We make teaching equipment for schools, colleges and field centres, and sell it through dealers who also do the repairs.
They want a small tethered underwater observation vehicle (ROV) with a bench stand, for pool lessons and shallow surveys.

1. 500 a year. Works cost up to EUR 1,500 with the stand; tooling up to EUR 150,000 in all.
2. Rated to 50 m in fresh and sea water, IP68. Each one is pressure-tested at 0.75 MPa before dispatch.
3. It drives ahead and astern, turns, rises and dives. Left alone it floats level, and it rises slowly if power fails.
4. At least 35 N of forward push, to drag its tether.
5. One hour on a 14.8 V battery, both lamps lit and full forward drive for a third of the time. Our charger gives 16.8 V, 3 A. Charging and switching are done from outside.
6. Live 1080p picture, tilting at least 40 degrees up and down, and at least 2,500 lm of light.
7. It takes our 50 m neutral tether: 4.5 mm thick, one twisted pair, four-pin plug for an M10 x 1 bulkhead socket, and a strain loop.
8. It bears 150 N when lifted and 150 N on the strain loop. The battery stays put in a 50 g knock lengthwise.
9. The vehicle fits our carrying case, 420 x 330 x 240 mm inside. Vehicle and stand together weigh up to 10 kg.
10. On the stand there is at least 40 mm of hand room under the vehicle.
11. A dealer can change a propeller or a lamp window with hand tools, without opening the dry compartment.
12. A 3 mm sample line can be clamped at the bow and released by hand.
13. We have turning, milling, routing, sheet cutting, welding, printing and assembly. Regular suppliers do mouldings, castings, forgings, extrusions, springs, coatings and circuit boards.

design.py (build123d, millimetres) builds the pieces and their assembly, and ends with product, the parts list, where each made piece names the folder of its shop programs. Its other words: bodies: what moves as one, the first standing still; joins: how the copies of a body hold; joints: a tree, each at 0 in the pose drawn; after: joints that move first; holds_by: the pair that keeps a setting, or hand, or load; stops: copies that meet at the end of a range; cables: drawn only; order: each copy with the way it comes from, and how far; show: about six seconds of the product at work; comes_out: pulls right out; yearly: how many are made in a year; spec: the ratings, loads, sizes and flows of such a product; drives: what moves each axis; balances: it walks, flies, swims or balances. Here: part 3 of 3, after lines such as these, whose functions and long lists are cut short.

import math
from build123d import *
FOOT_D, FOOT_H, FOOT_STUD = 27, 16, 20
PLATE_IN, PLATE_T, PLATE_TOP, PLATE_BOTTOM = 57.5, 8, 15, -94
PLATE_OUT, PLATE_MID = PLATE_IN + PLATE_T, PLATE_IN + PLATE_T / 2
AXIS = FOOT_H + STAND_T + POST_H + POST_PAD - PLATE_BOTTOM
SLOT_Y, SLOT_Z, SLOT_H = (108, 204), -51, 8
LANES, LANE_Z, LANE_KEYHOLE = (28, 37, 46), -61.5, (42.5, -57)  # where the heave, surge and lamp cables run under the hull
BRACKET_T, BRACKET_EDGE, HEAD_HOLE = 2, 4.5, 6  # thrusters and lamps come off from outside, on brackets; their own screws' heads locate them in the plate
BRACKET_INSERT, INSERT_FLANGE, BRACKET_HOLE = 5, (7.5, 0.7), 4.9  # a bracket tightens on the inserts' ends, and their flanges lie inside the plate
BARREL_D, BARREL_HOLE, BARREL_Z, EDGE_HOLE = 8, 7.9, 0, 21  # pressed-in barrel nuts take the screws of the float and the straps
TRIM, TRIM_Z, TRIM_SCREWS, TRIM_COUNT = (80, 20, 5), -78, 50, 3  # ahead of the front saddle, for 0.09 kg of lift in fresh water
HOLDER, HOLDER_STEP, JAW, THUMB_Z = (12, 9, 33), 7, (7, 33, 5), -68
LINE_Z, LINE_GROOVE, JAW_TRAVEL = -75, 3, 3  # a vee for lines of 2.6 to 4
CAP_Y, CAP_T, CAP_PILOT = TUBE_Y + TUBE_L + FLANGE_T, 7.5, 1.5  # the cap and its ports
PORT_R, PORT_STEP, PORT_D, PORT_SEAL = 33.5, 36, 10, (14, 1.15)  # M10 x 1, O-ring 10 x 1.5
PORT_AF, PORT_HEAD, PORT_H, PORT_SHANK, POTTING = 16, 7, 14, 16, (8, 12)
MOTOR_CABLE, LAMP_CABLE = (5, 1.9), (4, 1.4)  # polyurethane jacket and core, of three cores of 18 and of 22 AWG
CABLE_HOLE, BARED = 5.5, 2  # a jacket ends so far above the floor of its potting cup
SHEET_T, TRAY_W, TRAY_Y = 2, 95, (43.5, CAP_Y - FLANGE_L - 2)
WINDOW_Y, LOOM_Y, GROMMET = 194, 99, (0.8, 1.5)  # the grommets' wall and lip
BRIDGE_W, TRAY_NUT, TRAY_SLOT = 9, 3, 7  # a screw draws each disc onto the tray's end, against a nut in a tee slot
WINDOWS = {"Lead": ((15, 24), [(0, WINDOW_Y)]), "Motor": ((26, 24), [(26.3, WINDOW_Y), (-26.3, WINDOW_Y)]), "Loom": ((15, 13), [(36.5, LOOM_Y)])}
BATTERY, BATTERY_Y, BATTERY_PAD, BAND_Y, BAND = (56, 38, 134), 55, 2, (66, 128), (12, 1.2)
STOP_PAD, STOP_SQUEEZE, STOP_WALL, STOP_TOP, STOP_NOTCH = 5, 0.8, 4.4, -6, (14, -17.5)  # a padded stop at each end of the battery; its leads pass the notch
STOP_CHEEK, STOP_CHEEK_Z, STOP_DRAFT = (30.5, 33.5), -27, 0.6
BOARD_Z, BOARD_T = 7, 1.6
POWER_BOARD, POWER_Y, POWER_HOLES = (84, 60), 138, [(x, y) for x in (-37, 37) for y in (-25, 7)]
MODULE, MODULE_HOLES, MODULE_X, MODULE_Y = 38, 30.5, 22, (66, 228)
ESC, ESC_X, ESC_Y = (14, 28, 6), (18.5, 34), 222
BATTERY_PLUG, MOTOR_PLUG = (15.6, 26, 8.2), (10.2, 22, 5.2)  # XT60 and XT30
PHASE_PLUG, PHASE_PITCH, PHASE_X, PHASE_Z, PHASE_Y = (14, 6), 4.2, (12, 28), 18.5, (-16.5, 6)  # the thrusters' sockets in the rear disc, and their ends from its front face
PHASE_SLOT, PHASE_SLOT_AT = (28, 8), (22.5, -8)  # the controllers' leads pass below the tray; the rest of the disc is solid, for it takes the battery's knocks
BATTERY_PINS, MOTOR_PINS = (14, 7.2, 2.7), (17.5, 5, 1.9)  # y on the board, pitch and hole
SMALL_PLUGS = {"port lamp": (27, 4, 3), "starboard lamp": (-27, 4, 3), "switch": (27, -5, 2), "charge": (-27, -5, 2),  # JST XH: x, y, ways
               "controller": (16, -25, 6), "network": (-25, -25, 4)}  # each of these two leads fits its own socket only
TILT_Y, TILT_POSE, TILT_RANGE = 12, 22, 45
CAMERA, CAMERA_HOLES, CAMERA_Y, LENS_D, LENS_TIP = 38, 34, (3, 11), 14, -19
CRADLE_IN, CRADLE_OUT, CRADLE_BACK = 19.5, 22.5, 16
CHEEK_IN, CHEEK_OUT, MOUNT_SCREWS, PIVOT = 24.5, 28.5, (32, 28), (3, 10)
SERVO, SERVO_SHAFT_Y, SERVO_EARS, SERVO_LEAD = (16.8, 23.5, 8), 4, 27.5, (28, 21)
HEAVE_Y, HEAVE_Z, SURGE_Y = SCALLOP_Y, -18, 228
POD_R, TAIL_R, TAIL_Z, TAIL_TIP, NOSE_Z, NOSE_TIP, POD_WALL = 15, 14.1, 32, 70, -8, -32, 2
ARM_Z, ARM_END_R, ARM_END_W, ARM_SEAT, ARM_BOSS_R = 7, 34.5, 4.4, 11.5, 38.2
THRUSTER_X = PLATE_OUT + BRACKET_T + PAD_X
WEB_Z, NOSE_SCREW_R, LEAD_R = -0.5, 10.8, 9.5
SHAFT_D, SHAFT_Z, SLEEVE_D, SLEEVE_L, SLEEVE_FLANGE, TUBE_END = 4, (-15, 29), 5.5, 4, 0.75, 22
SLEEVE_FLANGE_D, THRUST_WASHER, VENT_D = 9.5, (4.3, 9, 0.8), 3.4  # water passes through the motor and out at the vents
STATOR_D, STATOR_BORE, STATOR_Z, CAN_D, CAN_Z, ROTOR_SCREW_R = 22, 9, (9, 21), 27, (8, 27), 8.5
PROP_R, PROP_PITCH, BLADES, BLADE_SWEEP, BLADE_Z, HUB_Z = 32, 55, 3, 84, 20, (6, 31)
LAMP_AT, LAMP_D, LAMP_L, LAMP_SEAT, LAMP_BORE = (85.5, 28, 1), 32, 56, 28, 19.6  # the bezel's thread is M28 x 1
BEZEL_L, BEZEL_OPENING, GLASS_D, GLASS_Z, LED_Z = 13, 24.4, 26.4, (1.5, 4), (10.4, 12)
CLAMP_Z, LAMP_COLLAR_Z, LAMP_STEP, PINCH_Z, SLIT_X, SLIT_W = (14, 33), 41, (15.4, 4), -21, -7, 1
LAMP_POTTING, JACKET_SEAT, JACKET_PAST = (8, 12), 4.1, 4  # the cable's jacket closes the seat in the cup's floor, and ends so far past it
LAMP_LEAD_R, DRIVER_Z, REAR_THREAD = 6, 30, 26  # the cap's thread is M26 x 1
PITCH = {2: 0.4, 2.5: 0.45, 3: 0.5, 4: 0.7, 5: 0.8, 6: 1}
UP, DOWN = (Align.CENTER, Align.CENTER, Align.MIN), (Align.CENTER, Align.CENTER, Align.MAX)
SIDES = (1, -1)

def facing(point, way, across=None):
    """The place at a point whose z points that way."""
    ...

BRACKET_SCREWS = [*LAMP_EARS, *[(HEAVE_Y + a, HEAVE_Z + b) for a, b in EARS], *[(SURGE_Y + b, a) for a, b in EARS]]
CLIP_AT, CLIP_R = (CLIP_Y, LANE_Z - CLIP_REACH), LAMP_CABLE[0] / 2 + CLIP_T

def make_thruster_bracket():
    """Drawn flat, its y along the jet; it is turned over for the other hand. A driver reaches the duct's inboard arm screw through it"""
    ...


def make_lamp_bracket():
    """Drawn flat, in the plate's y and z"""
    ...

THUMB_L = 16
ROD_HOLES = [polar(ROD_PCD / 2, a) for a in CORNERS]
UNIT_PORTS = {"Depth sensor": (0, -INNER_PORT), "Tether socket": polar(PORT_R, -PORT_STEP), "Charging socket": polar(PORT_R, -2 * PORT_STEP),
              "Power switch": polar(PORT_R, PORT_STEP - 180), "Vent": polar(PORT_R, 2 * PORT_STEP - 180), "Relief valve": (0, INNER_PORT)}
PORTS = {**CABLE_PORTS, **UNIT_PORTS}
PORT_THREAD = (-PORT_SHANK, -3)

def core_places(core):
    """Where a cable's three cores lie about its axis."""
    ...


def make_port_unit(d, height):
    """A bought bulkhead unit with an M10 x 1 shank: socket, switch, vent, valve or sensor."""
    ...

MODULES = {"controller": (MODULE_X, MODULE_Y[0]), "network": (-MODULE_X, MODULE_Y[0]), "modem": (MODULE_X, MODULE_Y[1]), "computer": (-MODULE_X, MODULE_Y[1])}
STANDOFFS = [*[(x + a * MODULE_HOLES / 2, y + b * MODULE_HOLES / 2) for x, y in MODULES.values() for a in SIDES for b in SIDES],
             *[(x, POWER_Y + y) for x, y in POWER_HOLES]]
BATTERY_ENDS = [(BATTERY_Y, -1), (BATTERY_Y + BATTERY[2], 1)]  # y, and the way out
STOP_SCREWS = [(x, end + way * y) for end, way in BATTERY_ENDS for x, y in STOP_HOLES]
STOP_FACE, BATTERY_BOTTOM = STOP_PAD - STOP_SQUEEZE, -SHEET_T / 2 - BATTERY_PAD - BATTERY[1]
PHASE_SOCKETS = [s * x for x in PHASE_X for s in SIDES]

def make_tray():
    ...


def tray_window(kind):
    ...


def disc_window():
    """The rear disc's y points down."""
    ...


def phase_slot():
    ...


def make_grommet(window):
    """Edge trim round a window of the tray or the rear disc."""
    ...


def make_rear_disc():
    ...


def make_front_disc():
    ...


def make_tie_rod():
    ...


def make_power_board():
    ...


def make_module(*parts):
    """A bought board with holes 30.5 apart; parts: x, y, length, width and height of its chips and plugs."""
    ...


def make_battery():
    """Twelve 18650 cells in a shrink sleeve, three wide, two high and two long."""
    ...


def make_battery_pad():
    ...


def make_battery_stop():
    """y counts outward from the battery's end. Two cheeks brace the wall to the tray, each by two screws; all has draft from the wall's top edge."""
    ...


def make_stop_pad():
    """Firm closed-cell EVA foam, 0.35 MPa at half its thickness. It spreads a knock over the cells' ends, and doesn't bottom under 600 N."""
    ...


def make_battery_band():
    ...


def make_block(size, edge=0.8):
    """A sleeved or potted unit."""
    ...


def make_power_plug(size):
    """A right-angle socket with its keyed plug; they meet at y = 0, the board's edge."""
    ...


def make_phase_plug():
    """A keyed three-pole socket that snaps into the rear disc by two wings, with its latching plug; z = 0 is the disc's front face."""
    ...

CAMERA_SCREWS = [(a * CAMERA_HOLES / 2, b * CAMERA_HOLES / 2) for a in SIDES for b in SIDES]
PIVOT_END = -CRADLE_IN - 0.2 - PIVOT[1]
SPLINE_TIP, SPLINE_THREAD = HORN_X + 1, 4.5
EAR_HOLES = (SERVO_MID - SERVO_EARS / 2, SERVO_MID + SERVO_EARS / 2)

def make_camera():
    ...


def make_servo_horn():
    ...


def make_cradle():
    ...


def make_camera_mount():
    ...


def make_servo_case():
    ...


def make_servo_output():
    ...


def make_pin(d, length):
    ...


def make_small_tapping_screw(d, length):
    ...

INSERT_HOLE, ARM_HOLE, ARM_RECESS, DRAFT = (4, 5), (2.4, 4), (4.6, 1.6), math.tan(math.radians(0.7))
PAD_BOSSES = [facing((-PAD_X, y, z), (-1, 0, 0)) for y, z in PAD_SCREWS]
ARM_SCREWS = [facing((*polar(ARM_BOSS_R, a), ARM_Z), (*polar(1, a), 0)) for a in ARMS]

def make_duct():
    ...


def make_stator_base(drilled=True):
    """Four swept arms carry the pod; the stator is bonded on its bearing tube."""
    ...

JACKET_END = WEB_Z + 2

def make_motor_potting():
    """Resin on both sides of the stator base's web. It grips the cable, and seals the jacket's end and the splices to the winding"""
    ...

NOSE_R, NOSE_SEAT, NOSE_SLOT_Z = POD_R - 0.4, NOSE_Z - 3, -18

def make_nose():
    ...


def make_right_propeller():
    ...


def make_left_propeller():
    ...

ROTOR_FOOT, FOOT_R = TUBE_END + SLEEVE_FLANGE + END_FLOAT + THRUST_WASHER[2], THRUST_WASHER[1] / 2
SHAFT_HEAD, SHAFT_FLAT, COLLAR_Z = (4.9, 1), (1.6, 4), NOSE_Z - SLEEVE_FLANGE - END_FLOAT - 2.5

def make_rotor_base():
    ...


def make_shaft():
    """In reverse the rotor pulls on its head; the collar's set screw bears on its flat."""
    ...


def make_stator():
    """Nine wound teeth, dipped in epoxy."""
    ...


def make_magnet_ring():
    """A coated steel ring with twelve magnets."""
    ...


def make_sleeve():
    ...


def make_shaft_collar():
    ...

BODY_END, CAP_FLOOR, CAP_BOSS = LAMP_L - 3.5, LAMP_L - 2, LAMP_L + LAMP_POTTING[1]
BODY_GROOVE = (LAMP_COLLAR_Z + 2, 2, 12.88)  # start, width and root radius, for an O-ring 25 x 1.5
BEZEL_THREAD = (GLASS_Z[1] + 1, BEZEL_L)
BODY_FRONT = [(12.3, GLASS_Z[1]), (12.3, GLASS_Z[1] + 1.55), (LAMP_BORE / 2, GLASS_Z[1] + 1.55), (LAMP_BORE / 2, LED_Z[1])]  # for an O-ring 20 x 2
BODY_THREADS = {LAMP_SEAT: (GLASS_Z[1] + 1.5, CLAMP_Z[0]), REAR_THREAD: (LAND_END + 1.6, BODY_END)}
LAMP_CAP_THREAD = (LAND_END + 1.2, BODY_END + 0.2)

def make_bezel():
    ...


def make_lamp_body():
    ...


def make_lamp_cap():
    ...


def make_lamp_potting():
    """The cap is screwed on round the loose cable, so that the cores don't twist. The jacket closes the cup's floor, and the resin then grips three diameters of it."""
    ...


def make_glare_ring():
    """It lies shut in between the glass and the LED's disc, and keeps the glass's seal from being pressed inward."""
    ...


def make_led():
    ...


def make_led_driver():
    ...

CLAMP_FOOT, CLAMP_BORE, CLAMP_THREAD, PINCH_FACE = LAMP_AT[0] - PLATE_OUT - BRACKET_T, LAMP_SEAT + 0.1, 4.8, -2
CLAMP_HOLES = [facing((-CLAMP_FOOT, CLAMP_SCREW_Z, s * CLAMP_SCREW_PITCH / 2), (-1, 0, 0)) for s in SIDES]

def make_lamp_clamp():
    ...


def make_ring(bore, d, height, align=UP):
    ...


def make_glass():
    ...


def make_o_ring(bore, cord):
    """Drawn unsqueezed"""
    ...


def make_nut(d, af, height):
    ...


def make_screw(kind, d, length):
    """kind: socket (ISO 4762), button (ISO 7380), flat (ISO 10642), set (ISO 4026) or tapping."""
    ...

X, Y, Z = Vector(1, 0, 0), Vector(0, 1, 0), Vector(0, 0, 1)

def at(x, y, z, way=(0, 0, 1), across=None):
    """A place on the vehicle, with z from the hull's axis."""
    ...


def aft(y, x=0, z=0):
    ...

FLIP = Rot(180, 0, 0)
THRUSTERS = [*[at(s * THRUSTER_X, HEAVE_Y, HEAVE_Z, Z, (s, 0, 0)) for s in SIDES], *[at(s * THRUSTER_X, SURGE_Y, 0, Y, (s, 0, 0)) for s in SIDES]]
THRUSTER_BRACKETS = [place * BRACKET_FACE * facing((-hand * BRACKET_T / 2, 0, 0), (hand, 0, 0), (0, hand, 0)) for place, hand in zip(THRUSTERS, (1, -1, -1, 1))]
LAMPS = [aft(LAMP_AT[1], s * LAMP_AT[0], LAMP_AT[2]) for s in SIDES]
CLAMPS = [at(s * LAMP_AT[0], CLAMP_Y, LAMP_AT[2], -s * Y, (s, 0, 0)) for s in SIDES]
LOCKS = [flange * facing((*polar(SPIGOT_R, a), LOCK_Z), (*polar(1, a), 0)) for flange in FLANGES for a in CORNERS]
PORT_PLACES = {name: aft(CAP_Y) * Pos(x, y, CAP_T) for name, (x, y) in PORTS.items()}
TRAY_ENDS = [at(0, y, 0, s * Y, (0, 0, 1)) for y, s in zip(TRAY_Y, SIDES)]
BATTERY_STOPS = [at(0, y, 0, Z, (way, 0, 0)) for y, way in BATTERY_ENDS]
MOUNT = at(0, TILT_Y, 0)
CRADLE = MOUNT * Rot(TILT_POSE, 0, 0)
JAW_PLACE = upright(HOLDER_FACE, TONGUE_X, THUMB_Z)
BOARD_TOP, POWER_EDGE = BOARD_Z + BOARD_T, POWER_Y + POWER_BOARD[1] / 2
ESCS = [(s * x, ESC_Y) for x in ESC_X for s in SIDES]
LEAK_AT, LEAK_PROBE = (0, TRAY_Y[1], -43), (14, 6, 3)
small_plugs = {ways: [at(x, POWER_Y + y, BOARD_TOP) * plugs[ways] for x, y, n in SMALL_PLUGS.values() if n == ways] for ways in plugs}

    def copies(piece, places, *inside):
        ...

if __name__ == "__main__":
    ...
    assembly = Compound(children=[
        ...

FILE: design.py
        PORT_PLACES["Charging socket"] * make_port_unit(14, 14),  # Charging socket-1
        PORT_PLACES["Tether socket"] * make_port_unit(15, 28),  # Tether socket-1
        PORT_PLACES["Vent"] * make_port_unit(13, 12),  # Vent-1
        PORT_PLACES["Relief valve"] * make_port_unit(13, 14),  # Relief valve-1

        at(0, 0, -SHEET_T / 2) * make_tray(),  # Tray-1
        *copies(make_grommet(tray_window("Lead")), [at(x, y, 0) for x, y in WINDOWS["Lead"][1]]),  # Lead grommet
        *copies(make_grommet(tray_window("Motor")), [at(x, y, 0) for x, y in WINDOWS["Motor"][1]]),  # Motor grommet
        *copies(make_grommet(tray_window("Loom")), [at(x, y, 0) for x, y in WINDOWS["Loom"][1]]),  # Loom grommet
        aft(TRAY_Y[0] - SHEET_T) * make_front_disc(),  # Front disc-1
        aft(TRAY_Y[1]) * make_rear_disc(),  # Rear disc-1
        aft(TRAY_Y[1] + SHEET_T / 2) * make_grommet(disc_window()),  # Disc grommet-1
        *copies(make_grommet(phase_slot()), [aft(TRAY_Y[1] + SHEET_T / 2, s * PHASE_SLOT_AT[0], PHASE_SLOT_AT[1]) for s in SIDES]),  # Phase grommet
        *copies(make_phase_plug(), [aft(TRAY_Y[1], x, PHASE_Z) for x in PHASE_SOCKETS]),  # Phase plug
        *copies(make_tie_rod(), [aft(TRAY_Y[0])], *[Pos(x, y) for x, y in ROD_HOLES]),  # Tie rod
        *copies(make_screw("set", 3, 16), [aft(TRAY_Y[1] - 8)], *[Pos(x, y) * FLIP for x, y in ROD_HOLES]),  # Rod stud
        *copies(make_screw("button", 3, 8), [aft(TRAY_Y[0] - SHEET_T)], *[Pos(x, y) * FLIP for x, y in ROD_HOLES]),  # Rod screw
        *copies(make_screw("button", 3, 8), TRAY_ENDS, Pos(0, 0, -SHEET_T) * FLIP),  # Tray screw
        *copies(make_nut(3, 5.5, 2.4), TRAY_ENDS, Pos(0, 0, TRAY_NUT)),  # Tray nut
        *copies(make_ring(3, 4.2, 8), [at(x, y, -SHEET_T / 2) for x, y in STANDOFFS]),  # Standoff
        *copies(make_screw("button", 3, 6), [at(x, y, BOARD_TOP) for x, y in STANDOFFS]),  # Board screw
        at(0, BATTERY_Y + BATTERY[2] / 2, -SHEET_T / 2, -Z) * make_battery_pad(),  # Battery pad-1
        aft(BATTERY_Y, 0, -(SHEET_T + BATTERY[1]) / 2 - BATTERY_PAD) * make_battery(),  # Battery-1
        *copies(make_battery_stop(), BATTERY_STOPS),  # Battery stop
        *copies(make_stop_pad(), BATTERY_STOPS, Pos(0, STOP_FACE, STOP_TOP) * Rot(90 + STOP_DRAFT, 0, 0) * Pos(0, -STOP_TOP)),  # Stop pad
        *copies(make_screw("tapping", 2.9, 9.5), [at(x, y, SHEET_T / 2) for x, y in STOP_SCREWS]),  # Stop screw
        *copies(make_battery_band(), [aft(y, 0, -(BATTERY[1] + BATTERY_PAD) / 2) for y in BAND_Y]),  # Battery band
        at(0, POWER_Y, BOARD_Z) * make_power_board(),  # Power board-1
        at(0, POWER_EDGE, BOARD_TOP) * make_power_plug(BATTERY_PLUG),  # Battery plug-1
        *copies(make_power_plug(MOTOR_PLUG), [at(s * x, POWER_EDGE, BOARD_TOP) for x in ESC_X for s in SIDES]),  # Motor plug
        *small_plugs[2],  # Two-way plug
        *small_plugs[3],  # Three-way plug
        *small_plugs[4],  # Four-way plug
        *small_plugs[6],  # Six-way plug
        *copies(make_block(ESC), [at(x, y, -SHEET_T / 2, -Z) for x, y in ESCS]),  # Motor controller
        at(*MODULES["controller"], BOARD_Z) * make_module((0, 0, 14, 14, 1.5), (0, 16, 23, 6, 4.5), (0, -16, 12, 6, 4.5), (-16, 0, 6, 16, 4.5)),  # Flight controller-1
        at(*MODULES["network"], BOARD_Z) * make_module((0, 0, 10, 10, 1.2), (0, 16, 22, 6, 4.5), (6, -16, 10, 6, 2.5), (-11, 0, 7, 13, 4)),  # Network switch-1
        at(*MODULES["modem"], BOARD_Z) * make_module((-3, -2, 12, 12, 1.2), (-6, -16, 11, 6, 4.5), (6.5, -16, 9, 6, 4.5), (10, 4, 9, 10, 4.5)),  # Modem-1
        at(*MODULES["computer"], BOARD_Z) * make_module((0, 2, 20, 20, 4.5), (0, -16, 22, 6, 4.5)),  # Computer-1
        at(*LEAK_AT, -Y) * make_block(LEAK_PROBE, 0.5),  # Leak probe-1

        MOUNT * make_camera_mount(),  # Camera mount-1
        *copies(make_screw("tapping", 2.2, 8), [aft(TRAY_Y[0], a * MOUNT_SCREWS[0] / 2, b * MOUNT_SCREWS[1] / 2) for a in SIDES for b in SIDES]),  # Mount screw
        MOUNT * make_servo_case(),  # Servo case-1
        *copies(make_small_tapping_screw(2, 5), [MOUNT], *[facing((CHEEK_OUT + 1, y, 0), (1, 0, 0)) for y in EAR_HOLES]),  # Servo screw
        CRADLE * make_servo_output(),  # Servo output-1
        CRADLE * make_servo_horn(),  # Servo horn-1
        CRADLE * make_cradle(),  # Cradle-1
        CRADLE * facing((CRADLE_IN, 0, 0), (-1, 0, 0)) * make_screw("socket", 2, 6),  # Horn screw-1
        CRADLE * make_camera(),  # Camera-1
        *copies(make_screw("tapping", 2.2, 13), [CRADLE], *[facing((x, CAMERA_Y[0], z), (0, -1, 0)) for x, z in CAMERA_SCREWS]),  # Camera screw
        MOUNT * facing((PIVOT_END, 0, 0), (1, 0, 0)) * make_pin(*PIVOT),  # Pivot pin-1

        *copies(make_duct(), THRUSTERS),  # Duct
        *copies(make_ring(3, 4, 4, DOWN), THRUSTERS, *PAD_BOSSES),  # Duct insert
        *copies(make_thruster_bracket(), THRUSTER_BRACKETS),  # Thruster bracket
        *copies(make_screw("socket", 3, 6), THRUSTERS, *[boss * Pos(0, 0, BRACKET_T) for boss in PAD_BOSSES]),  # Thruster screw
        *copies(make_stator_base(), THRUSTERS),  # Stator base
        *copies(make_screw("tapping", 2.2, 8), THRUSTERS, *[s * Pos(0, 0, -ARM_RECESS[1]) for s in ARM_SCREWS]),  # Arm screw
        *copies(make_nose(), THRUSTERS),  # Nose
        *copies(make_screw("tapping", 2.2, 9.5), THRUSTERS, *[Pos(0, s * NOSE_SCREW_R, NOSE_SEAT) * FLIP for s in SIDES]),  # Nose screw
        *copies(make_stator(), THRUSTERS),  # Stator
        *copies(make_motor_potting(), THRUSTERS),  # Motor potting
        *copies(make_sleeve(), THRUSTERS, Pos(0, 0, TUBE_END), Pos(0, 0, NOSE_Z) * FLIP),  # Sleeve bearing
        *copies(make_magnet_ring(), THRUSTERS),  # Magnet ring
        *copies(make_rotor_base(), THRUSTERS),  # Rotor base
        *copies(make_ring(*THRUST_WASHER), THRUSTERS, Pos(0, 0, ROTOR_FOOT - THRUST_WASHER[2])),  # Thrust washer
        *copies(make_shaft(), THRUSTERS),  # Shaft
        *copies(make_shaft_collar(), THRUSTERS, Pos(0, 0, COLLAR_Z)),  # Shaft collar
        *copies(make_screw("set", 2.5, 3), THRUSTERS, facing((SHAFT_FLAT[0] + 3, 0, COLLAR_Z), (1, 0, 0))),  # Collar screw
        *copies(make_right_propeller(), THRUSTERS[0::2]),  # Right propeller
        *copies(make_left_propeller(), THRUSTERS[1::2]),  # Left propeller
        *copies(make_screw("button", 2.5, 6), THRUSTERS, *[Pos(s * ROTOR_SCREW_R, 0, HUB_Z[1]) for s in SIDES]),  # Propeller screw

        *copies(make_lamp_body(), LAMPS),  # Lamp body
        *copies(make_bezel(), LAMPS),  # Bezel
        *copies(make_glass(), LAMPS, Pos(0, 0, GLASS_Z[0])),  # Lamp glass
        *copies(make_o_ring(20, 2), LAMPS, Pos(0, 0, (BODY_FRONT[0][1] + BODY_FRONT[1][1]) / 2)),  # Glass seal
        *copies(make_glare_ring(), LAMPS),  # Glare ring
        *copies(make_led(), LAMPS, Pos(0, 0, LED_Z[0])),  # LED
        *copies(make_led_driver(), LAMPS, Pos(0, 0, DRIVER_Z)),  # LED driver
        *copies(make_lamp_cap(), LAMPS),  # Lamp cap
        *copies(make_o_ring(25, 1.5), LAMPS, Pos(0, 0, BODY_GROOVE[0] + BODY_GROOVE[1] / 2)),  # Lamp cap seal
        *copies(make_lamp_potting(), LAMPS, Pos(0, 0, CAP_BOSS)),  # Lamp potting
        *copies(make_lamp_clamp(), CLAMPS),  # Lamp clamp
        *copies(make_screw("socket", 3, 12), CLAMPS, facing((PINCH_FACE, PINCH_Z, 0), (1, 0, 0))),  # Pinch screw
        *copies(make_lamp_bracket(), [at(x, 0, 0, X) for x in (PLATE_OUT, -PLATE_OUT - BRACKET_T)]),  # Lamp bracket
        *copies(make_screw("socket", 3, 6), CLAMPS, *[spot * Pos(0, 0, BRACKET_T) for spot in CLAMP_HOLES]),  # Clamp screw
    ])


# ======== Cables
# Rails: battery 14.8 V (12 to 16.8), 9 Ah, 50 A, through its protection board, the 60 A fuse and the transistors that the power switch turns on;
#   the switch is the stop, and cuts every drive. All loads at their peak take 45 A.
#   Behind a 3 A fuse on the power board, one converter gives 5 V 2 A, and another, which takes 9 to 36 V, gives 12 V 0.33 A.
# Each thruster motor (6.3 A, peak 10.5): three cores of 18 AWG, potted at both ends, to a keyed 13 A plug above the tray, and on to its 20 A controller; that has two 18 AWG wires
#   to an XT30 with a 15 A fuse of its own, and a signal lead to the flight controller.
# Each lamp (14.8 V, 0.9 A): three-core cable (plus, minus, dimming), penetrator, three-way plug; the flight controller dims it through the power board.
#   Water cools it; in air its driver turns it down. Inside the lamp the jacket's cut end is dipped in resin.
# Tilt servo (5 V, 0.5 A), depth sensor and leak probe: a lead each to the flight controller, whose six-way lead brings 5 V and the battery's volts and amps.
# Camera (12 V, 0.15 A): flat cable to the network switch. Computer (5 V, 0.6 A) and modem (5 V, 0.3 A): a lead each from the switch, with data and supply.
#   The switch takes 12 V and 5 V from the power board by a four-way lead, each rail with a return of its own.
# Tether pair: socket to modem. Charger (16.8 V, 3 A): charging socket to the battery's side of the transistors.
# Every lead from the cap comes forward through the rear disc's window, and is plugged from above. The motors' leads stand 140 out of their ports, and lie in a service loop.


def cable(d, finish, *corners):
    """A cable along straight runs between the corners, with bends of a little over three diameters."""
    points = [Vector(c) + Z * AXIS for c in corners]
    ways = [(b - a).normalized() for a, b in zip(points, points[1:])]
    through = [(points[0], ways[0])]
    for corner, a, b in zip(points[1:], ways, ways[1:]):
        reach = 3.1 * d * math.tan(math.radians(a.get_angle(b)) / 2)
        through += [(corner - a * reach, a), (corner + b * reach, b)]
    through.append((points[-1], ways[-1]))
    return {"d": d, "finish": finish, "through": [["vehicle", [round(v, 2) for v in p], [round(v, 3) for v in w]] for p, w in through]}


PHASES = ((1, "green rubber"), (0, "white rubber"), (-1, "blue rubber"))


def cores(lead, *corners, axes=(X, -Z), fan=0):
    """A cable's three cores beyond its jacket: bundled along the first run, side by side after it, and fanned out to a plug's pitch along the last."""
    pitches = [fan if fan and n >= len(corners) - 2 else lead[1] + 0.6 for n in range(2, len(corners))]
    return [cable(lead[1], finish, *[Vector(c) + axes[0] * a + axes[1] * b for c in corners[:2]], *[Vector(c) + X * k * pitch for c, pitch in zip(corners[2:], pitches)])
            for (a, b), (k, finish) in zip(core_places(lead[1]), PHASES)]


def port_point(name, y):
    return PORTS[name][0], y, -PORTS[name][1]


def plug_top(name, z=BOARD_TOP + 9.8):
    return SMALL_PLUGS[name][0], POWER_Y + SMALL_PLUGS[name][1], z


PORT_JACKET = CAP_Y + CAP_T + PORT_H - POTTING[1] + BARED
PORT_INSIDE, LOOP_Y, ESC_Z = CAP_Y + CAP_T - PORT_SHANK, CAP_Y + CAP_T + PORT_H + 16, -(SHEET_T + ESC[2]) / 2
ESC_FRONT, ESC_REAR, LEAD_X = ESC_Y - ESC[1] / 2, ESC_Y + ESC[1] / 2, THRUSTER_X - LEAD_R
HEADER_TOP, HEADER_Z = BOARD_TOP + 4.5, BOARD_TOP + 2.3
FRONT_EDGE, REAR_EDGE = MODULE_Y[0] + MODULE / 2, MODULE_Y[1] - MODULE / 2


RISE_Y, SERVICE_Y, WINDOW_X, WINDOW_Z = PORT_INSIDE - 6.5, TRAY_Y[1] - 32, (6.5, 14.5, 22), (31, 35)  # where leads rise in the flange, turn back, and pass the disc


def phase_leads(port, k):
    """From a penetrator to its plug, and from the socket to the controller."""
    s, (front, rear) = port[1], (TRAY_Y[1] + y for y in PHASE_Y)
    lane, socket, esc, pitch = s * WINDOW_X[k], s * PHASE_X[k], s * ESC_X[k], MOTOR_CABLE[1] + 0.6
    return [*cores(MOTOR_CABLE, port_point(port, PORT_JACKET), port_point(port, RISE_Y), (lane, RISE_Y, WINDOW_Z[0]), (lane, SERVICE_Y, WINDOW_Z[0]),
                   (socket, SERVICE_Y, PHASE_Z), (socket, front, PHASE_Z), fan=PHASE_PITCH),
            *[cable(MOTOR_CABLE[1], finish, (esc + n * pitch, ESC_REAR, ESC_Z), (esc + n * pitch, ESC_REAR + 4, ESC_Z), (socket + n * pitch, rear + 7.5, 2 * PHASE_SLOT_AT[1] - ESC_Z),
                    (socket + n * PHASE_PITCH, rear + 7.5, PHASE_Z), (socket + n * PHASE_PITCH, rear, PHASE_Z)) for n, finish in PHASES]]


def outside_cables(s):
    heave, surge, lamp, plug = ("heave", s), ("surge", s), ("lamp", s), ("port lamp", "starboard lamp")[s < 0]
    lamp_x, lamp_y, lamp_z = s * LAMP_AT[0], LAMP_AT[1], LAMP_AT[2]
    lamp_end, lamp_loop, clipped = (lamp_x, lamp_y + CAP_FLOOR - JACKET_PAST, lamp_z), LOOP_Y - 3, s * (PLATE_IN - CLIP_R)
    heave_end, surge_end, winding = (s * LEAD_X, HEAVE_Y, HEAVE_Z + JACKET_END), (s * LEAD_X, SURGE_Y + JACKET_END, 0), STATOR_Z[0] - 2.2
    ahead = SURGE_Y - 44
    return [*cores(MOTOR_CABLE, heave_end, (s * LEAD_X, HEAVE_Y, HEAVE_Z + winding), axes=(s * X, s * Y)),
            cable(MOTOR_CABLE[0], "black rubber", heave_end, (s * LEAD_X, HEAVE_Y, SLOT_Z), (s * LANES[0], HEAVE_Y, SLOT_Z), (s * LANES[0], HEAVE_Y + 30, LANE_Z),
                  (s * LANES[0], LOOP_Y, LANE_Z), port_point(heave, LOOP_Y), port_point(heave, PORT_JACKET)),
            *phase_leads(heave, 0),
            *cores(MOTOR_CABLE, surge_end, (s * LEAD_X, SURGE_Y + winding, 0), axes=(s * X, -s * Z)),
            cable(MOTOR_CABLE[0], "black rubber", surge_end, (s * LEAD_X, ahead, 0), (s * (LEAD_X - 10), ahead, SLOT_Z), (s * LANES[1], ahead, SLOT_Z),
                  (s * LANES[1], SURGE_Y - 16, LANE_Z), (s * LANES[1], LOOP_Y, LANE_Z), port_point(surge, LOOP_Y), port_point(surge, PORT_JACKET)),
            *phase_leads(surge, 1),
            *cores(LAMP_CABLE, lamp_end, (lamp_x, lamp_y + DRIVER_Z + 1.6, lamp_z)),
            cable(LAMP_CABLE[0], "black rubber", lamp_end, (lamp_x, lamp_y + CAP_BOSS + 11.5, lamp_z), (s * 53, 110, -27), (clipped, 114, LANE_Z), (clipped, 165, LANE_Z),
                  (s * LANES[2], 205, LANE_Z), (s * LANES[2], lamp_loop, LANE_Z), port_point(lamp, lamp_loop), port_point(lamp, PORT_JACKET)),
            *cores(LAMP_CABLE, port_point(lamp, PORT_JACKET), port_point(lamp, RISE_Y + 2), (s * 13, RISE_Y + 3, WINDOW_Z[1]), (s * 13, 222, WINDOW_Z[1]), (s * 27, 190, 26),
                   plug_top(plug, 26), plug_top(plug)),
            cable(1, "red rubber", (lamp_x + LAMP_LEAD_R, lamp_y + DRIVER_Z, lamp_z + 0.6), (lamp_x + LAMP_LEAD_R, lamp_y + LED_Z[0], lamp_z + 0.6)),
            cable(1, "black rubber", (lamp_x + LAMP_LEAD_R, lamp_y + DRIVER_Z, lamp_z - 0.6), (lamp_x + LAMP_LEAD_R, lamp_y + LED_Z[0], lamp_z - 0.6))]


def power_cables():
    loop, z, motor_z = WINDOW_Y + 7.5, BOARD_TOP + BATTERY_PLUG[2] / 2, BOARD_TOP + MOTOR_PLUG[2] / 2
    poles, pole = ((1, "red rubber"), (-1, "black rubber")), BATTERY_PINS[1] / 2
    switch = [port_point("Power switch", PORT_INSIDE), port_point("Power switch", PORT_INSIDE - 4), (-WINDOW_X[2], 258, 30), (-WINDOW_X[2], 240, 30),
              (-22, 225, 36), (-16, 185, 31), (20, 150, 31), plug_top("switch", 31), plug_top("switch")]
    charge = [port_point("Charging socket", PORT_INSIDE), port_point("Charging socket", PORT_INSIDE - 3), (3, 262, 37), (3, 235, 37), (-12, 205, 39), (-22, 180, 35),
              plug_top("charge", 34), plug_top("charge")]
    return [*[cable(4, finish, (s * pole, BATTERY_Y + BATTERY[2], -14), (s * pole, loop, -14), (s * pole, loop, z), (s * pole, POWER_EDGE + 0.4 * BATTERY_PLUG[1], z))
              for s, finish in poles],
            *[cable(2.3, finish, (x + s * MOTOR_PINS[1] / 2, ESC_FRONT, ESC_Z), (x + s * MOTOR_PINS[1] / 2, ESC_FRONT - 7, ESC_Z), (x + s * MOTOR_PINS[1] / 2, POWER_EDGE + 18, motor_z),
                    (x + s * MOTOR_PINS[1] / 2, POWER_EDGE + 0.4 * MOTOR_PLUG[1], motor_z)) for x, _ in ESCS for s, finish in poles],
            *[cable(1.4, finish, *[Vector(c) + X * s * 1.25 for c in corners]) for corners in (switch, charge) for s, finish in poles],
            *[cable(2, "red rubber", plug_top(name), plug_top(name, 27), (plug_top(name)[0], FRONT_EDGE + 8, 27), (plug_top(name)[0], FRONT_EDGE + 8, HEADER_Z),
                    (plug_top(name)[0], FRONT_EDGE, HEADER_Z)) for name in ("controller", "network")]]


def signal_cables():
    low, drop, under = -13, ESC_FRONT + 3, ESC_Z - ESC[2] / 2
    lanes = [STOP_CHEEK[1] + 1.5 + 1.7 * k for k in range(5)]
    starts = [[(-ESC_X[1], drop, under), (-ESC_X[1], drop, low), (-25, 202.5, low), (lanes[0], 202.5, low)],
              [(-ESC_X[0], drop, under), (-ESC_X[0], drop, low), (-10, 204.3, low), (lanes[1], 204.3, low)],
              [(ESC_X[0], drop, under), (ESC_X[0], drop, low), (lanes[2], 205.5, low)],
              [(ESC_X[1], drop, under), (ESC_X[1], drop, low), (lanes[3], 206, low)],
              [(0, LEAK_AT[1] - LEAK_PROBE[2], LEAK_AT[2]), (0, 234, LEAK_AT[2]), (lanes[4], 206, low - 3), (lanes[4], 190, low)]]
    header = lambda k, z: (21 + 2.2 * k, FRONT_EDGE - 3, z)
    loom = [cable(1.4, "white rubber", *start, (x, LOOM_Y, low), (x, LOOM_Y, 21), header(k + 1, 21), header(k + 1, HEADER_TOP)) for k, (x, start) in enumerate(zip(lanes, starts))]
    depth = cable(1.4, "white rubber", port_point("Depth sensor", PORT_INSIDE), port_point("Depth sensor", RISE_Y), (0, RISE_Y, WINDOW_Z[0]), (0, 222, WINDOW_Z[0]), (0, 205, 26),
                  (8, 110, 27), header(0, 27), header(0, HEADER_TOP))
    links = [cable(2, finish, (x0, REAR_EDGE + 3, HEADER_TOP), (x0, REAR_EDGE + 3, 23), (lane, 190, z), (lane, 110, z), (x1, FRONT_EDGE - 3, z - 6), (x1, FRONT_EDGE - 3, HEADER_TOP))
             for x0, lane, z, x1, finish in ((15, 3, 36, -13, "blue rubber"), (-20, -5, 38, -18, "blue rubber"), (-14, -1, 41, 12, "grey rubber"))]
    tether = cable(2, "yellow rubber", port_point("Tether socket", PORT_INSIDE), port_point("Tether socket", PORT_INSIDE - 4), (WINDOW_X[2], 258, 30), (WINDOW_X[2], 240, 30),
                   (26, 225, 30), (27, REAR_EDGE + 3, 28), (27, REAR_EDGE + 3, HEADER_TOP))
    x, z = SERVO_LEAD
    servo = [cable(1, finish, (x + 2.5 + k, TILT_Y + 15, SERVO[2] / 2), (x + 2.5 + k, TILT_Y + 15, z), (x - 1.5 + k, MODULE_Y[0] - 16, z), (x - 1.5 + k, MODULE_Y[0] - 16, HEADER_TOP))
             for k, finish in ((-1.1, "brown rubber"), (0, "red rubber"), (1.1, "orange rubber"))]
    camera = cable(0.5, "white plastic", (-6, 32, -8), (-6, 37, -8), (-6, 37, 10), (-6, 47, 17), (-16, MODULE_Y[0] - 16, 17), (-16, MODULE_Y[0] - 16, BOARD_TOP + 2.5))
    back = CRADLE * facing((-6, CAMERA_Y[1], -8), (0, 1, 0))
    camera["through"][0] = ["camera", [round(v, 2) for v in back.position], [round(v, 3) for v in back.z_axis.direction]]
    return [*loom, depth, *links, tether, *servo, camera]


# ======== Order of assembly
# No liquid threadlocker is used, for it cracks polycarbonate: the screws of the thrusters, the frame and the hull have a nylon patch or a locknut. O-rings get silicone grease.
# Each thruster and lamp comes with its penetrator potted on. These pass the keyholes of plates and saddles, and are nutted into the cap, which is by then
#   fixed in the frame; a slotted socket holds each while it is tightened. The hull is closed last, with the vent open, and tested under vacuum.
# Crimp contacts pass the ports and their nuts, and are latched into the plugs afterwards. The rack is lowered 40 ahead of the cap; the leads are fed through its flange and
#   the rear disc's window, it is pushed home, and they are plugged from above.
# A thruster comes off the finished vehicle by three screws from outside, and a lamp by two. Four arm screws then free the motor with its propeller.
# For service the straps are slackened and the four rear locks taken out. The tube, pried off at the notches, slides forward; the rack stays on the frame.

def named(piece, count, batch=0):
    """The copies of a piece that belong to that thruster, lamp or side."""
    return [f"{piece}-{batch * count + k + 1}" for k in range(count)]


def put(copies, way=None, travel=0):
    step = {"put": [copies] if isinstance(copies, str) else copies}
    return step if way is None else {**step, "from": [round(v, 4) for v in way], "travel": travel}


def group(name, *steps):
    return {"group": name, "steps": list(steps)}


def formed(copies, how):
    return {"put": copies, "in_place": how}


def thruster_steps(k):
    n, w, u, v = k + 1, THRUSTERS[k].z_axis.direction, THRUSTERS[k].x_axis.direction, THRUSTERS[k].y_axis.direction
    return [group(f"rotor {n}", put(f"Rotor base-{n}"), put(f"Shaft-{n}", w, 48), put(f"Thrust washer-{n}", -w, 42), put(f"Magnet ring-{n}", -w, 45)),
            group(f"motor {n}", put(f"Stator base-{n}"), put(f"Stator-{n}", w, 20), formed([f"Motor potting-{n}"], "poured"),
                  put(f"Sleeve bearing-{2 * n - 1}", w, 8), put(f"Sleeve bearing-{2 * n}", -w, 8),
                  put(f"@rotor {n}", w, 45), put(f"Shaft collar-{n}", -w, 10), put(f"Collar screw-{n}", u, 6), put(PROPELLERS[k], w, 30),
                  put(named("Propeller screw", 2, k), w, 10), put(f"Nose-{n}", -w, 12), put(named("Nose screw", 2, k), -w, 22)),
            group(f"thruster {n}", put(f"Duct-{n}"), put(named("Duct insert", 4, k), -u, 8), put(f"@motor {n}", -w, 40),
                  *[put(screw, way, 12) for screw, way in zip(named("Arm screw", 4, k), (u, v, -u, -v))],
                  put(f"Thruster bracket-{n}", -u, 8), put(named("Thruster screw", 4, k), -u, 10))]


def side_steps(k):
    n, out, screws = k + 1, X * SIDES[k], named("Bracket screw", len(BRACKET_SCREWS), k)
    return [*thruster_steps(k), *thruster_steps(k + 2),
            group(f"lamp {n}", put(f"Lamp body-{n}"), put(f"LED-{n}", -Y, 12), put(f"LED driver-{n}", Y, 30), put(f"Lamp cap seal-{n}", Y, 12), put(f"Lamp cap-{n}", Y, 15),
                  formed([f"Lamp potting-{n}"], "poured"), put(f"Lamp clamp-{n}", -Y, 35), put(f"Pinch screw-{n}", out, 30), put(f"Glare ring-{n}", -Y, 10),
                  put(f"Glass seal-{n}", -Y, 6), put(f"Lamp glass-{n}", -Y, 6), put(f"Bezel-{n}", -Y, 15), put(f"Lamp bracket-{n}", -out, 8), put(named("Clamp screw", 2, k), -out, 10)),
            group(f"side {n}", put(PLATES[k]), put(named("Barrel nut", 4, k), out, 10), put(named("Bracket insert", len(BRACKET_SCREWS), k), -out, 10),
                  put(f"Cap lug-{n}", -out, 10), put(named("Lug screw", 2, k), out, 20),
                  put(f"@lamp {n}", out, 20), put(screws[:2], out, 45), put(f"Cable clip-{n}", -out, 10), put(f"Clip screw-{n}", -out, 12),
                  put(f"@thruster {n}", out, 20), put(screws[2:5], out, 85), put(f"@thruster {n + 2}", out, 20), put(screws[5:], out, 85))]

def frame_steps():
    return [*side_steps(0), *side_steps(1),
            group("front saddle", put("Saddle-1"), put(named("Trim screw", 2), Y, 45), *[put(plate, -Y, 35) for plate in named("Trim plate", TRIM_COUNT)], put(named("Trim nut", 2), -Y, 15)),
            group("bow clamp", put("Cross plate-1"), put("Holder-1", -Y, 15), put("Tongue-1", Z, 10), put(named("Tongue screw", 3), Z, 12), put("Jaw-1", -Y, 10),
                  put("Thumb screw-1", -Y, 20), put("Jaw guide-1", -Z, 10), put(named("Guide screw", 2), -Z, 12)),
            put("@side 1"), put("@front saddle", -X, 10), put("Saddle-2", -X, 10), put("@bow clamp", -X, 10), put(named("Saddle screw", 2), X, 25), put(named("Cross screw", 2), X, 20),
            put("@side 2", -X, 20), put(named("Saddle screw", 2, 1), -X, 25), put(named("Cross screw", 2, 1), -X, 20),
            *[step for k, s in enumerate(SIDES) for step in (put(named("Ballast", 2, k), X * s, 15), put(named("Ballast screw", 2, k), X * s, 30), put(named("Locknut", 2, k), X * -s, 10))]]


def seal_steps(k):
    way = Y * SIDES[k]
    return [put(f"Flange-{k + 1}"), put(f"Tube seal-{2 * k + 1}", way, 20), put(f"Tube seal-{2 * k + 2}", way, 12), put(f"Face seal-{k + 1}", -way, 5)]


def hull_steps():
    """The hull is built up in the frame, from the cap forward."""
    return [group("cap", put("End cap-1"), put(named("Port seal", 12), Y, 5), put([f"{unit}-1" for unit in UNIT_PORTS], Y, 20), put(named("Port nut", 6, 1), -Y, 10)),
            *[group(f"penetrator {n}", put(f"Penetrator-{n}"), formed([resin], "poured")) for n, resin in enumerate(PORT_RESIN, 1)],
            group("power board", put("Power board-1"), put(PLUGS, Z, 10)),
            *[group(f"stop {n}", put(f"Battery stop-{n}"), put(f"Stop pad-{n}", -way * Y, 40)) for n, (_, way) in enumerate(BATTERY_ENDS, 1)],
            group("rear disc", put("Rear disc-1"), put(["Disc grommet-1", *named("Phase grommet", 2)], -Y, 6), put(named("Phase plug", 4), -Y, 10)),
            group("tray", put("Tray-1"), put(named("Standoff", len(STANDOFFS)), -Z, 12), put(["Lead grommet-1", *named("Motor grommet", 2), "Loom grommet-1"], Z, 6),
                  put(named("Motor controller", 4), -Z, 10), put("Battery pad-1", -Z, 10), put("@stop 1", -Z, 10), put("@stop 2", -Z, 10), put(named("Stop screw", len(STOP_SCREWS)), Z, 12), put("Battery-1", -Z, 42),
                  formed(named("Battery band", 2), "wound"), put("@power board", Z, 15), put(["Flight controller-1", "Network switch-1", "Modem-1", "Computer-1"], Z, 15),
                  put(named("Board screw", len(STANDOFFS)), Z, 12)),
            group("front disc", put("Front disc-1"), put("Camera mount-1", -Y, 10), put(named("Mount screw", 4), Y, 10)),
            group("cradle", put("Cradle-1"), put("Servo horn-1", X, 6)),
            group("rack", *seal_steps(1), put(named("Rod stud", 4), -Y, 10), put("@rear disc", -Y, 15), put("Leak probe-1", -Y, 10), put(named("Tie rod", 4), -Y, 12),
                  put("@tray", -Y, 220), put("@front disc", -Y, 10), put(named("Rod screw", 4), -Y, 12),
                  put(named("Tray nut", 2), Z, 20), put("Tray screw-1", -Y, 12), put("Tray screw-2", Y, 35),
                  put("@cradle", -Y, 40), put(["Servo case-1", "Servo output-1"], X, 15), put(named("Servo screw", 2), X, 20), put("Horn screw-1", -X, 8), put("Pivot pin-1", -X, 12),
                  put("Camera-1", CRADLE.z_axis.direction, 42), put(named("Camera screw", 4), -CRADLE.y_axis.direction, 25)),
            group("bow", *seal_steps(0), put("Dome-1", -Y, 10), put("Dome ring-1", -Y, 55), put(named("Ring screw", 8), -Y, 12)),
            put("@cap", Z, 90), put(named("Hull screw", 2), Y, 35), *[put(f"@penetrator {n}", Y, 45) for n in range(1, 7)], put(named("Port nut", 6), -Y, 10),
            {"put": ["@rack"], "path": [[0, -40, 0], [0, 0, 110]]}, put(named("Cap screw", 8), Y, 16), put("Hull tube-1", -Y, 300), put("@bow", -Y, 60),
            *[put(f"Lock screw-{k + 1}", place.z_axis.direction, 12) for k, place in enumerate(LOCKS)]]


def vehicle_steps():
    return [*frame_steps(), *hull_steps(), put(named("Strap", 2), Z, 50), put(named("Strap screw", 4), Z, 30),
            group("tow bar", put("Tow bar-1"), put("Thimble-1", X, 65), put("Thimble pin-1", Z, 28)), put("@tow bar", Y, 25), put("Tow screw-1", X, 20), put("Tow screw-2", -X, 20),
            group("float", put("Float-1"), put(named("Float sleeve", 4), Z, 60), put("Backing strip-1", -Z, 50), put(named("Handle spacer", 2), Z, 15), put(named("Handle collar", 2), Z, 10),
                  put("Handle-1", Z, 10), put(named("Handle screw", 2), -Z, 50)),
            put("@float", Z, 55), put(named("Float washer", 4), Z, 16), put(named("Float screw", 4), Z, 80)]


# ======== Product

PLATES = ("Port plate-1", "Starboard plate-1")
PROPELLERS = ("Right propeller-1", "Left propeller-1", "Right propeller-2", "Left propeller-2")
PROPELLER_JOINTS = ("port heave", "starboard heave", "port surge", "starboard surge")
PLUGS = ["Battery plug-1", *named("Motor plug", 4), *named("Two-way plug", 2), *named("Three-way plug", 2), "Four-way plug-1", "Six-way plug-1"]
PORT_RESIN = [*named("Port potting", 4), *named("Lamp port potting", 2)]
PORT_UNITS = {"Depth sensor": ("pressure sensor MS5837-30BA in an M10 bulkhead, 3.3 V", "red anodised", 9),
              "Power switch": ("sealed rotary switch in an M10 bulkhead, 24 V 1 A", "red anodised", 16),
              "Charging socket": ("two-pin M10 bulkhead socket with cap, 5 A", "stainless steel", 20),
              "Tether socket": ("four-pin M10 bulkhead socket with cap, 2 A", "stainless steel", 26),
              "Vent": ("M10 vent with plug, for the vacuum test", "black anodised", 10),
              "Relief valve": ("pressure relief valve in an M10 bulkhead, opens outward at 0.5 bar", "black anodised", 12)}
ROTORS = [[PROPELLERS[k], *named("Propeller screw", 2, k), *[f"{p}-{k + 1}" for p in ("Magnet ring", "Rotor base", "Thrust washer", "Shaft", "Shaft collar", "Collar screw")]] for k in range(4)]
CAMERA_BODY = ["Cradle-1", "Camera-1", "Servo output-1", "Servo horn-1", "Horn screw-1", *named("Camera screw", 4)]
THUMB_OPEN, THUMB_OUT = (360 * length / PITCH[3] for length in (JAW_TRAVEL, THUMB_L - JAW[2] + 0.5))
ALUMINIUM, STEEL, BLACK, ANODISED = "aluminium 6061-T6", "stainless steel 304", "black plastic", "black anodised"
MOTOR, TILT_SERVO = "frameless brushless outrunner motor 2212, 400 rpm/V, 14.8 V 160 W, epoxy coated", "8 mm metal-gear micro servo, 5 V, 0.2 N m"


def made(material, finish, *names, **more):
    return {name: {"folder": name.lower().replace(" ", "_"), "material": material, "finish": finish, **more} for name in names}


def bought(what, finish, material=None, grams=None, **more):
    return {"bought": what, "finish": finish, **({"material": material} if material else {}), **({"grams": grams} if grams else {}), **more}


def thread(male, d, pitch, start, end):
    return {"male": male, "d": d, "pitch": pitch, "from": [0, 0, start], "to": [0, 0, end]}


product = {
    "name": "Mini educational underwater ROV with four thrusters, on its stand",
    "yearly": 500,
    "pieces": {
        **made(STEEL, "stainless steel", "Stand plate", "Post", "Tongue", "Jaw guide"),
        **made("stainless steel 316", "stainless steel", "Handle", "Handle collar", "Backing strip", "Shaft"),
        **made("stainless steel 316", "#2c2e31 paint", "Ballast", "Trim plate"),
        **made("HDPE", BLACK, "Port plate", "Starboard plate", "Saddle", "Strap", "Cross plate"),
        **made("foam", "#ee1a10 paint", "Float"),
        **made("acetal (POM)", BLACK, "Holder", "Thimble", "Front disc"),
        **made("acetal (POM)", "#e01810 plastic", "Handle spacer"),
        **made("acetal (POM)", "#f0a818 plastic", "Jaw"),
        **made("PC", BLACK, "Hull tube", "Duct", "Stator base", "Nose", "Right propeller", "Left propeller"),
        **made("PC", "clear", "Dome"),
        **made("rubber EPDM", "black rubber", "Battery pad", "Post pad"),
        **made("PA12", BLACK, "Camera mount", "Cradle"),
        **made("PA6-GF30", BLACK, "Battery stop"),
        **made("foam", "black rubber", "Stop pad"),
        **made("aluminium 5052-H32", "aluminium", "Tray", "Rear disc"),
        **made(ALUMINIUM, "aluminium", "Tie rod"),
        **made(ALUMINIUM, ANODISED, "Dome ring", "Flange", "Rotor base", "Lamp clamp", "End cap", "Glare ring", "Cap lug", "Tow bar", "Float sleeve", "Thruster bracket", "Lamp bracket"),
        **made(ALUMINIUM, ANODISED, "Penetrator", threads=[thread(True, PORT_D, 1, *PORT_THREAD)]),
        **made(ALUMINIUM, ANODISED, "Bezel", threads=[thread(False, LAMP_SEAT, 1, *BEZEL_THREAD)]),
        **made(ALUMINIUM, ANODISED, "Lamp cap", threads=[thread(False, REAR_THREAD, 1, *LAMP_CAP_THREAD)]),
        **made(ALUMINIUM, ANODISED, "Lamp body", threads=[thread(True, d, 1, *span) for d, span in BODY_THREADS.items()]),
        **made("FR4", "green", "Power board"),
        **{name: bought(size, "stainless steel", "stainless steel 316") for name, size in {
            "Saddle screw": "ISO4762 M4x20", "Strap screw": "ISO7380 M4x25", "Cross screw": "ISO10642 M3x16", "Ballast screw": "ISO4762 M4x25",
            "Locknut": "ISO10511 M4", "Trim screw": "ISO4762 M4x40", "Trim nut": "ISO10511 M4", "Guide screw": "ISO7380 M3x8", "Float screw": "ISO4762 M4x65",
            "Lug screw": "ISO4762 M4x16", "Hull screw": "ISO4762 M4x16", "Tow screw": "ISO4762 M4x16",
            "Float washer": "penny washer 4.3 x 16 x 1", "Handle screw": "ISO7380 M5x30", "Ring screw": "ISO4762 M3x8", "Cap screw": "ISO4762 M3x12",
            "Rod stud": "ISO4026 M3x16", "Rod screw": "ISO7380 M3x8", "Standoff": "STANDOFF M3x8", "Board screw": "ISO7380 M3x6",
            "Tray screw": "ISO7380 M3x8", "Tray nut": "ISO4032 M3", "Thrust washer": "ISO7089 M4",
            "Mount screw": "TAPPING 2.2x8", "Camera screw": "TAPPING 2.2x13", "Thruster screw": "ISO4762 M3x6", "Arm screw": "TAPPING 2.2x8",
            "Nose screw": "TAPPING 2.2x9.5", "Collar screw": "ISO4026 M2.5x3", "Propeller screw": "ISO7380 M2.5x6", "Pinch screw": "ISO4762 M3x12",
            "Clamp screw": "ISO4762 M3x6", "Clip screw": "ISO7380 M3x8", "Stop screw": "TAPPING 2.9x9.5", "Horn screw": "ISO4762 M2x6", "Pivot pin": "ISO2338 3x10"}.items()},
        **{name: bought("ISO7380 M3x8", "blackened steel", "stainless steel 316") for name in ("Tongue screw", "Bracket screw")},
        "Thimble pin": bought("slotted spring pin ISO 8752 2 x 20", "stainless steel", "stainless steel 316"),
        "Lock screw": bought("low-head shoulder screw 4 x 5, M3 x 4", "blackened steel", "stainless steel 316", threads=[thread(True, 3, 0.5, 0, -4)]),
        "Barrel nut": bought("knurled press-in barrel nut M4, 8 x 8", "blackened steel", "stainless steel 316", threads=[thread(False, 4, 0.7, BARREL_D / 2, -BARREL_D / 2)]),
        "Bracket insert": bought("knurled press-in insert M3 x 8 with flange, 5 across", "stainless steel", "stainless steel 316", threads=[thread(False, 3, 0.5, INSERT_FLANGE[1], -PLATE_T)]),
        "Port nut": bought("ISO4035 M10x1", ANODISED, ALUMINIUM),  # of the penetrators' metal, and light at the stern
        "Cable clip": bought("P-clip for a 4 mm cable, 8 wide", BLACK, "PA6"),
        "Duct insert": bought("INSERT M3x4", "brass"),
        **{name: bought(f"ORING {size}", "black rubber", "rubber FKM") for name, size in {
            "Tube seal": "97x3", "Face seal": "89x2", "Port seal": "10x1.5", "Lamp cap seal": "25x1.5"}.items()},
        "Glass seal": bought("ORING 20x2", "#18a884 rubber", "rubber FKM"),
        "Foot": bought("machine foot 27 x 16 with M6 x 20 stud", BLACK, "PA6", 16, threads=[thread(True, 6, 1, 0, FOOT_STUD)]),
        "Thumb screw": bought("thumb screw M3 x 16 with plastic head", BLACK, "stainless steel 316", 1, threads=[thread(True, 3, 0.5, 0, -THUMB_L)]),
        "Servo screw": bought("pan head tapping screw 2 x 5", "stainless steel", STEEL, threads=[thread(True, 2, -0.6, 0, -5)]),
        **{name: bought(*unit[:2], ALUMINIUM, unit[2], threads=[thread(True, PORT_D, 1, *PORT_THREAD)]) for name, unit in PORT_UNITS.items()},
        **{name: bought("epoxy potting resin", BLACK, "resin") for name in ("Port potting", "Lamp port potting")},
        "Motor potting": bought("flexible epoxy potting resin, safe on polycarbonate", BLACK, "resin"),
        "Lamp potting": bought("epoxy potting resin for the lamp's cable, good to 120 C", BLACK, "resin"),
        "Stator": bought(MOTOR, "copper", "electrical steel M270-35A", 28),
        "Magnet ring": bought(MOTOR, "blackened steel", "stainless steel 430", 18),
        "Sleeve bearing": bought("flanged sleeve bearing 4 x 5.5 x 4, flange 9.5, of a PPS bearing compound for running under water", "#55585c plastic", grams=0.15),
        "Shaft collar": bought("set collar DIN 705 4 x 8 x 5", "stainless steel", "stainless steel 316",
                               threads=[{"male": False, "d": 2.5, "pitch": 0.45, "from": [SHAFT_D / 2, 0, 0], "to": [4, 0, 0]}]),
        "Servo case": bought(TILT_SERVO, BLACK, ALUMINIUM, 8),
        "Servo output": bought(TILT_SERVO, "brass", "brass C360",
                               threads=[{"male": False, "d": 2, "pitch": 0.4, "from": [SPLINE_TIP, 0, 0], "to": [SPLINE_TIP + SPLINE_THREAD, 0, 0]}]),
        "Servo horn": bought("single-arm servo horn, 25 teeth on 4 mm", "white plastic", "PA6"),
        "Camera": bought("1080p network camera module 38 x 38 with M12 lens, 12 V 2 W", "#23282a plastic", "FR4", 24),
        "Battery": bought("lithium-ion battery pack 4S3P 14.8 V 9 Ah, 50 A, with protection board and thermistor", "#2458b8 plastic", "PVC", 600),
        "Battery band": bought("hook-and-loop strap 12 wide", BLACK, "PA6", flexible=True),
        **{f"{kind} grommet": bought(f"edge trim for 2 mm sheet, round an opening {w} x {length}", "black rubber", "rubber EPDM") for kind, ((w, length), _) in WINDOWS.items()},
        **{f"{kind} grommet": bought(f"edge trim for 2 mm sheet, {length} long", "black rubber", "rubber EPDM") for kind, length in (("Disc", 120), ("Phase", 65))},
        "Phase plug": bought("three-pole snap-in panel socket with keyed, latching plug, 4.2 pitch, crimp contacts, 13 A", "white plastic", "PA6", 3),
        "Motor controller": bought("reversing brushless motor controller 20 A, 17 V, with leads for the phases", "#2c4ea0 plastic", "FR4", 8),
        "Flight controller": bought("flight controller with gyros and compass, 5 V 1 W", "#20242a plastic", "FR4", 12),
        "Network switch": bought("three-port Ethernet switch module with supply outputs, 5 V 0.5 W", "#1c3f94 plastic", "FR4", 12),
        "Modem": bought("power-line modem module, 5 V 1.5 W", "#1f7a3c plastic", "FR4", 14),
        "Computer": bought("single-board computer with heat sink, 5 V 3 W", "#1c3f94 plastic", "FR4", 20),
        "Leak probe": bought("leak sensor probe, 3.3 V", "#2a78d0 plastic", "FR4", 1),
        "Battery plug": bought("XT60 board socket with plug, 60 A", "#f2c018 plastic", "PA6", 8),
        "Motor plug": bought("XT30 board socket with plug, 15 A", "#f2c018 plastic", "PA6", 3),
        **{f"{ways}-way plug": bought(f"JST XH {ways.lower()}-way socket with plug, 3 A", "white plastic", "PA6", 1) for ways in ("Two", "Three", "Four", "Six")},
        "LED": bought("white LED 1500 lm, 12 V 12 W, on a metal-core disc", "#f2f0b0 plastic", ALUMINIUM, 2),
        "LED driver": bought("dimmable LED driver board 1 A, 12 to 17 V, with thermal foldback from 60 C", "#1f7a3c plastic", "FR4", 3),
        "Lamp glass": bought("toughened glass window 26.4 x 2.5", "clear", "glass"),
    },
    "bodies": {"vehicle": [*PLATES, "Hull tube-1", "Float-1"],
               **{f"{name} rotor": rotor for name, rotor in zip(PROPELLER_JOINTS, ROTORS)},
               "camera": CAMERA_BODY, "jaw": ["Jaw-1"], "thumb screw": ["Thumb screw-1"]},
    "joins": [*[[plate, pad, "rests"] for k, plate in enumerate(PLATES) for pad in named("Post pad", 2, k)],
              *[[f"Post pad-{n}", f"Post-{n}", "glue"] for n in range(1, 5)],
              ["Thimble pin-1", "Tow bar-1", "press"], *[[c, "Float-1", "glue"] for c in named("Float sleeve", 4)],
              *[[c, plate, "press"] for k, plate in enumerate(PLATES) for c in (*named("Barrel nut", 4, k), *named("Bracket insert", len(BRACKET_SCREWS), k))],
              *[[f"Stop pad-{n}", f"Battery stop-{n}", "glue"] for n in (1, 2)], *[[c, "Rear disc-1", "snap"] for c in named("Phase plug", 4)],
              *[[c, "Tray-1", "press"] for c in named("Standoff", len(STANDOFFS))],  # self-clinching
              *[[c, "Tray-1", "glue"] for c in named("Motor controller", 4)],  # thermal tape
              *[[c, held, "tie"] for c in named("Battery band", 2) for held in ("Battery-1", "Tray-1")],
              *[[c, "Power board-1", "solder"] for c in PLUGS],  # only the socket is soldered, and its plug pulls out; drawn as one
              *[[resin, f"Penetrator-{n}", "glue"] for n, resin in enumerate(PORT_RESIN, 1)],
              *[[c, f"Duct-{k + 1}", "press"] for k in range(4) for c in named("Duct insert", 4, k)],  # knurled, and set in hot
              *[[c, f"Stator base-{k + 1}", "press"] for k in range(4) for c in named("Sleeve bearing", 2, k)],
              *[[f"{a}-{n}", f"{b}-{n}", how] for n in range(1, 5) for a, b, how in (
                  ("Stator", "Stator base", "glue"), ("Motor potting", "Stator base", "glue"),
                  ("Magnet ring", "Rotor base", "glue"), ("Thrust washer", "Rotor base", "glue"), ("Shaft", "Rotor base", "press"))],
              *[[f"{a}-{n}", f"{b}-{n}", how] for n in (1, 2) for a, b, how in (
                  ("LED", "Lamp body", "glue"), ("LED driver", "Lamp body", "glue"), ("Lamp potting", "Lamp cap", "glue"), ("Lamp clamp", "Lamp body", "clamp"))],
              ["Leak probe-1", "Rear disc-1", "glue"], ["Battery pad-1", "Tray-1", "glue"], ["Pivot pin-1", "Camera mount-1", "glue"]],
    "joints": [*[{"name": name, "type": "hinge", "on": "vehicle", "moves": f"{name} rotor", "at": list((place * Pos(0, 0, ARM_Z)).position), "axis": list(place.z_axis.direction)}
                 for name, place in zip(PROPELLER_JOINTS, THRUSTERS)],
               {"name": "camera tilt", "type": "hinge", "on": "vehicle", "moves": "camera", "at": [0, TILT_Y, AXIS], "axis": [1, 0, 0],
                "range": [-TILT_RANGE - TILT_POSE, TILT_RANGE - TILT_POSE]},
               {"name": "thumb screw", "type": "screw", "on": "vehicle", "moves": "thumb screw", "at": list(JAW_PLACE.position), "axis": [0, -1, 0], "pitch": PITCH[3],
                "range": [0, THUMB_OUT], "comes_out": True, "holds_by": ["Thumb screw-1", "Jaw-1"]},
               {"name": "jaw", "type": "slide", "on": "vehicle", "moves": "jaw", "at": list(JAW_PLACE.position), "axis": [0, -1, 0], "range": [0, JAW_TRAVEL],
                "after": {"thumb screw": THUMB_OPEN}, "holds_by": ["Thumb screw-1", "Jaw-1"]}],
    "stops": [{"joint": "jaw", "at": 0, "between": ["Jaw-1", "Holder-1"]}, {"joint": "jaw", "at": JAW_TRAVEL, "between": ["Jaw-1", "Jaw guide-1"]}],
    "drives": [*[{"joint": name, "by": [f"Stator-{k + 1}", f"Magnet ring-{k + 1}"], "rated": 0.15, "peak": 0.25, "speed": 30000} for k, name in enumerate(PROPELLER_JOINTS)],
               {"joint": "camera tilt", "by": ["Servo case-1", "Servo output-1"], "rated": 0.1, "peak": 0.2, "speed": 400}],
    "balances": True,
    "cables": [*outside_cables(1), *outside_cables(-1), *power_cables(), *signal_cables()],
    "order": [put("Stand plate-1"), put(named("Post", 4), Z, 10), put(named("Foot", 4), -Z, 25), put(named("Post pad", 4), Z, 5),
              group("vehicle", *vehicle_steps()), put("@vehicle", Z, 30)],
    "show": [{"light": True, "seconds": 0.4},
             {"move": {"port heave": 1080, "starboard heave": -1080}, "seconds": 1.5},
             {"move": {"camera tilt": -TILT_RANGE - TILT_POSE, "port surge": 1080, "starboard surge": -1080}, "seconds": 1.5},
             {"move": {"camera tilt": TILT_RANGE - TILT_POSE, "port surge": 2160, "starboard surge": 0}, "seconds": 1.4},
             {"move": {"camera tilt": 0, "port heave": 0, "starboard heave": 0}, "seconds": 1.5}],
    "spec": {"size": [360, 290, None], "grams": 8500,
             "volts": 14.8, "ip": 68, "run_hours": 1,
             "loads": [{"on": "Handle-1", "newtons": 150, "way": [0, 0, 1]}, {"on": "Thimble-1", "newtons": 150, "way": [0, 1, 0]},  # three times the vehicle's weight
                       {"on": "Battery stop-1", "newtons": 300, "way": [0, -1, 0], "at": [0, BATTERY_Y - STOP_FACE, AXIS + STOP_CHEEK_Z]},  # the battery in a knock of 50 g
                       *[{"on": f"Stator base-{k + 1}", "newtons": 30, "way": list(-place.z_axis.direction)} for k, place in enumerate(THRUSTERS)]]},
}
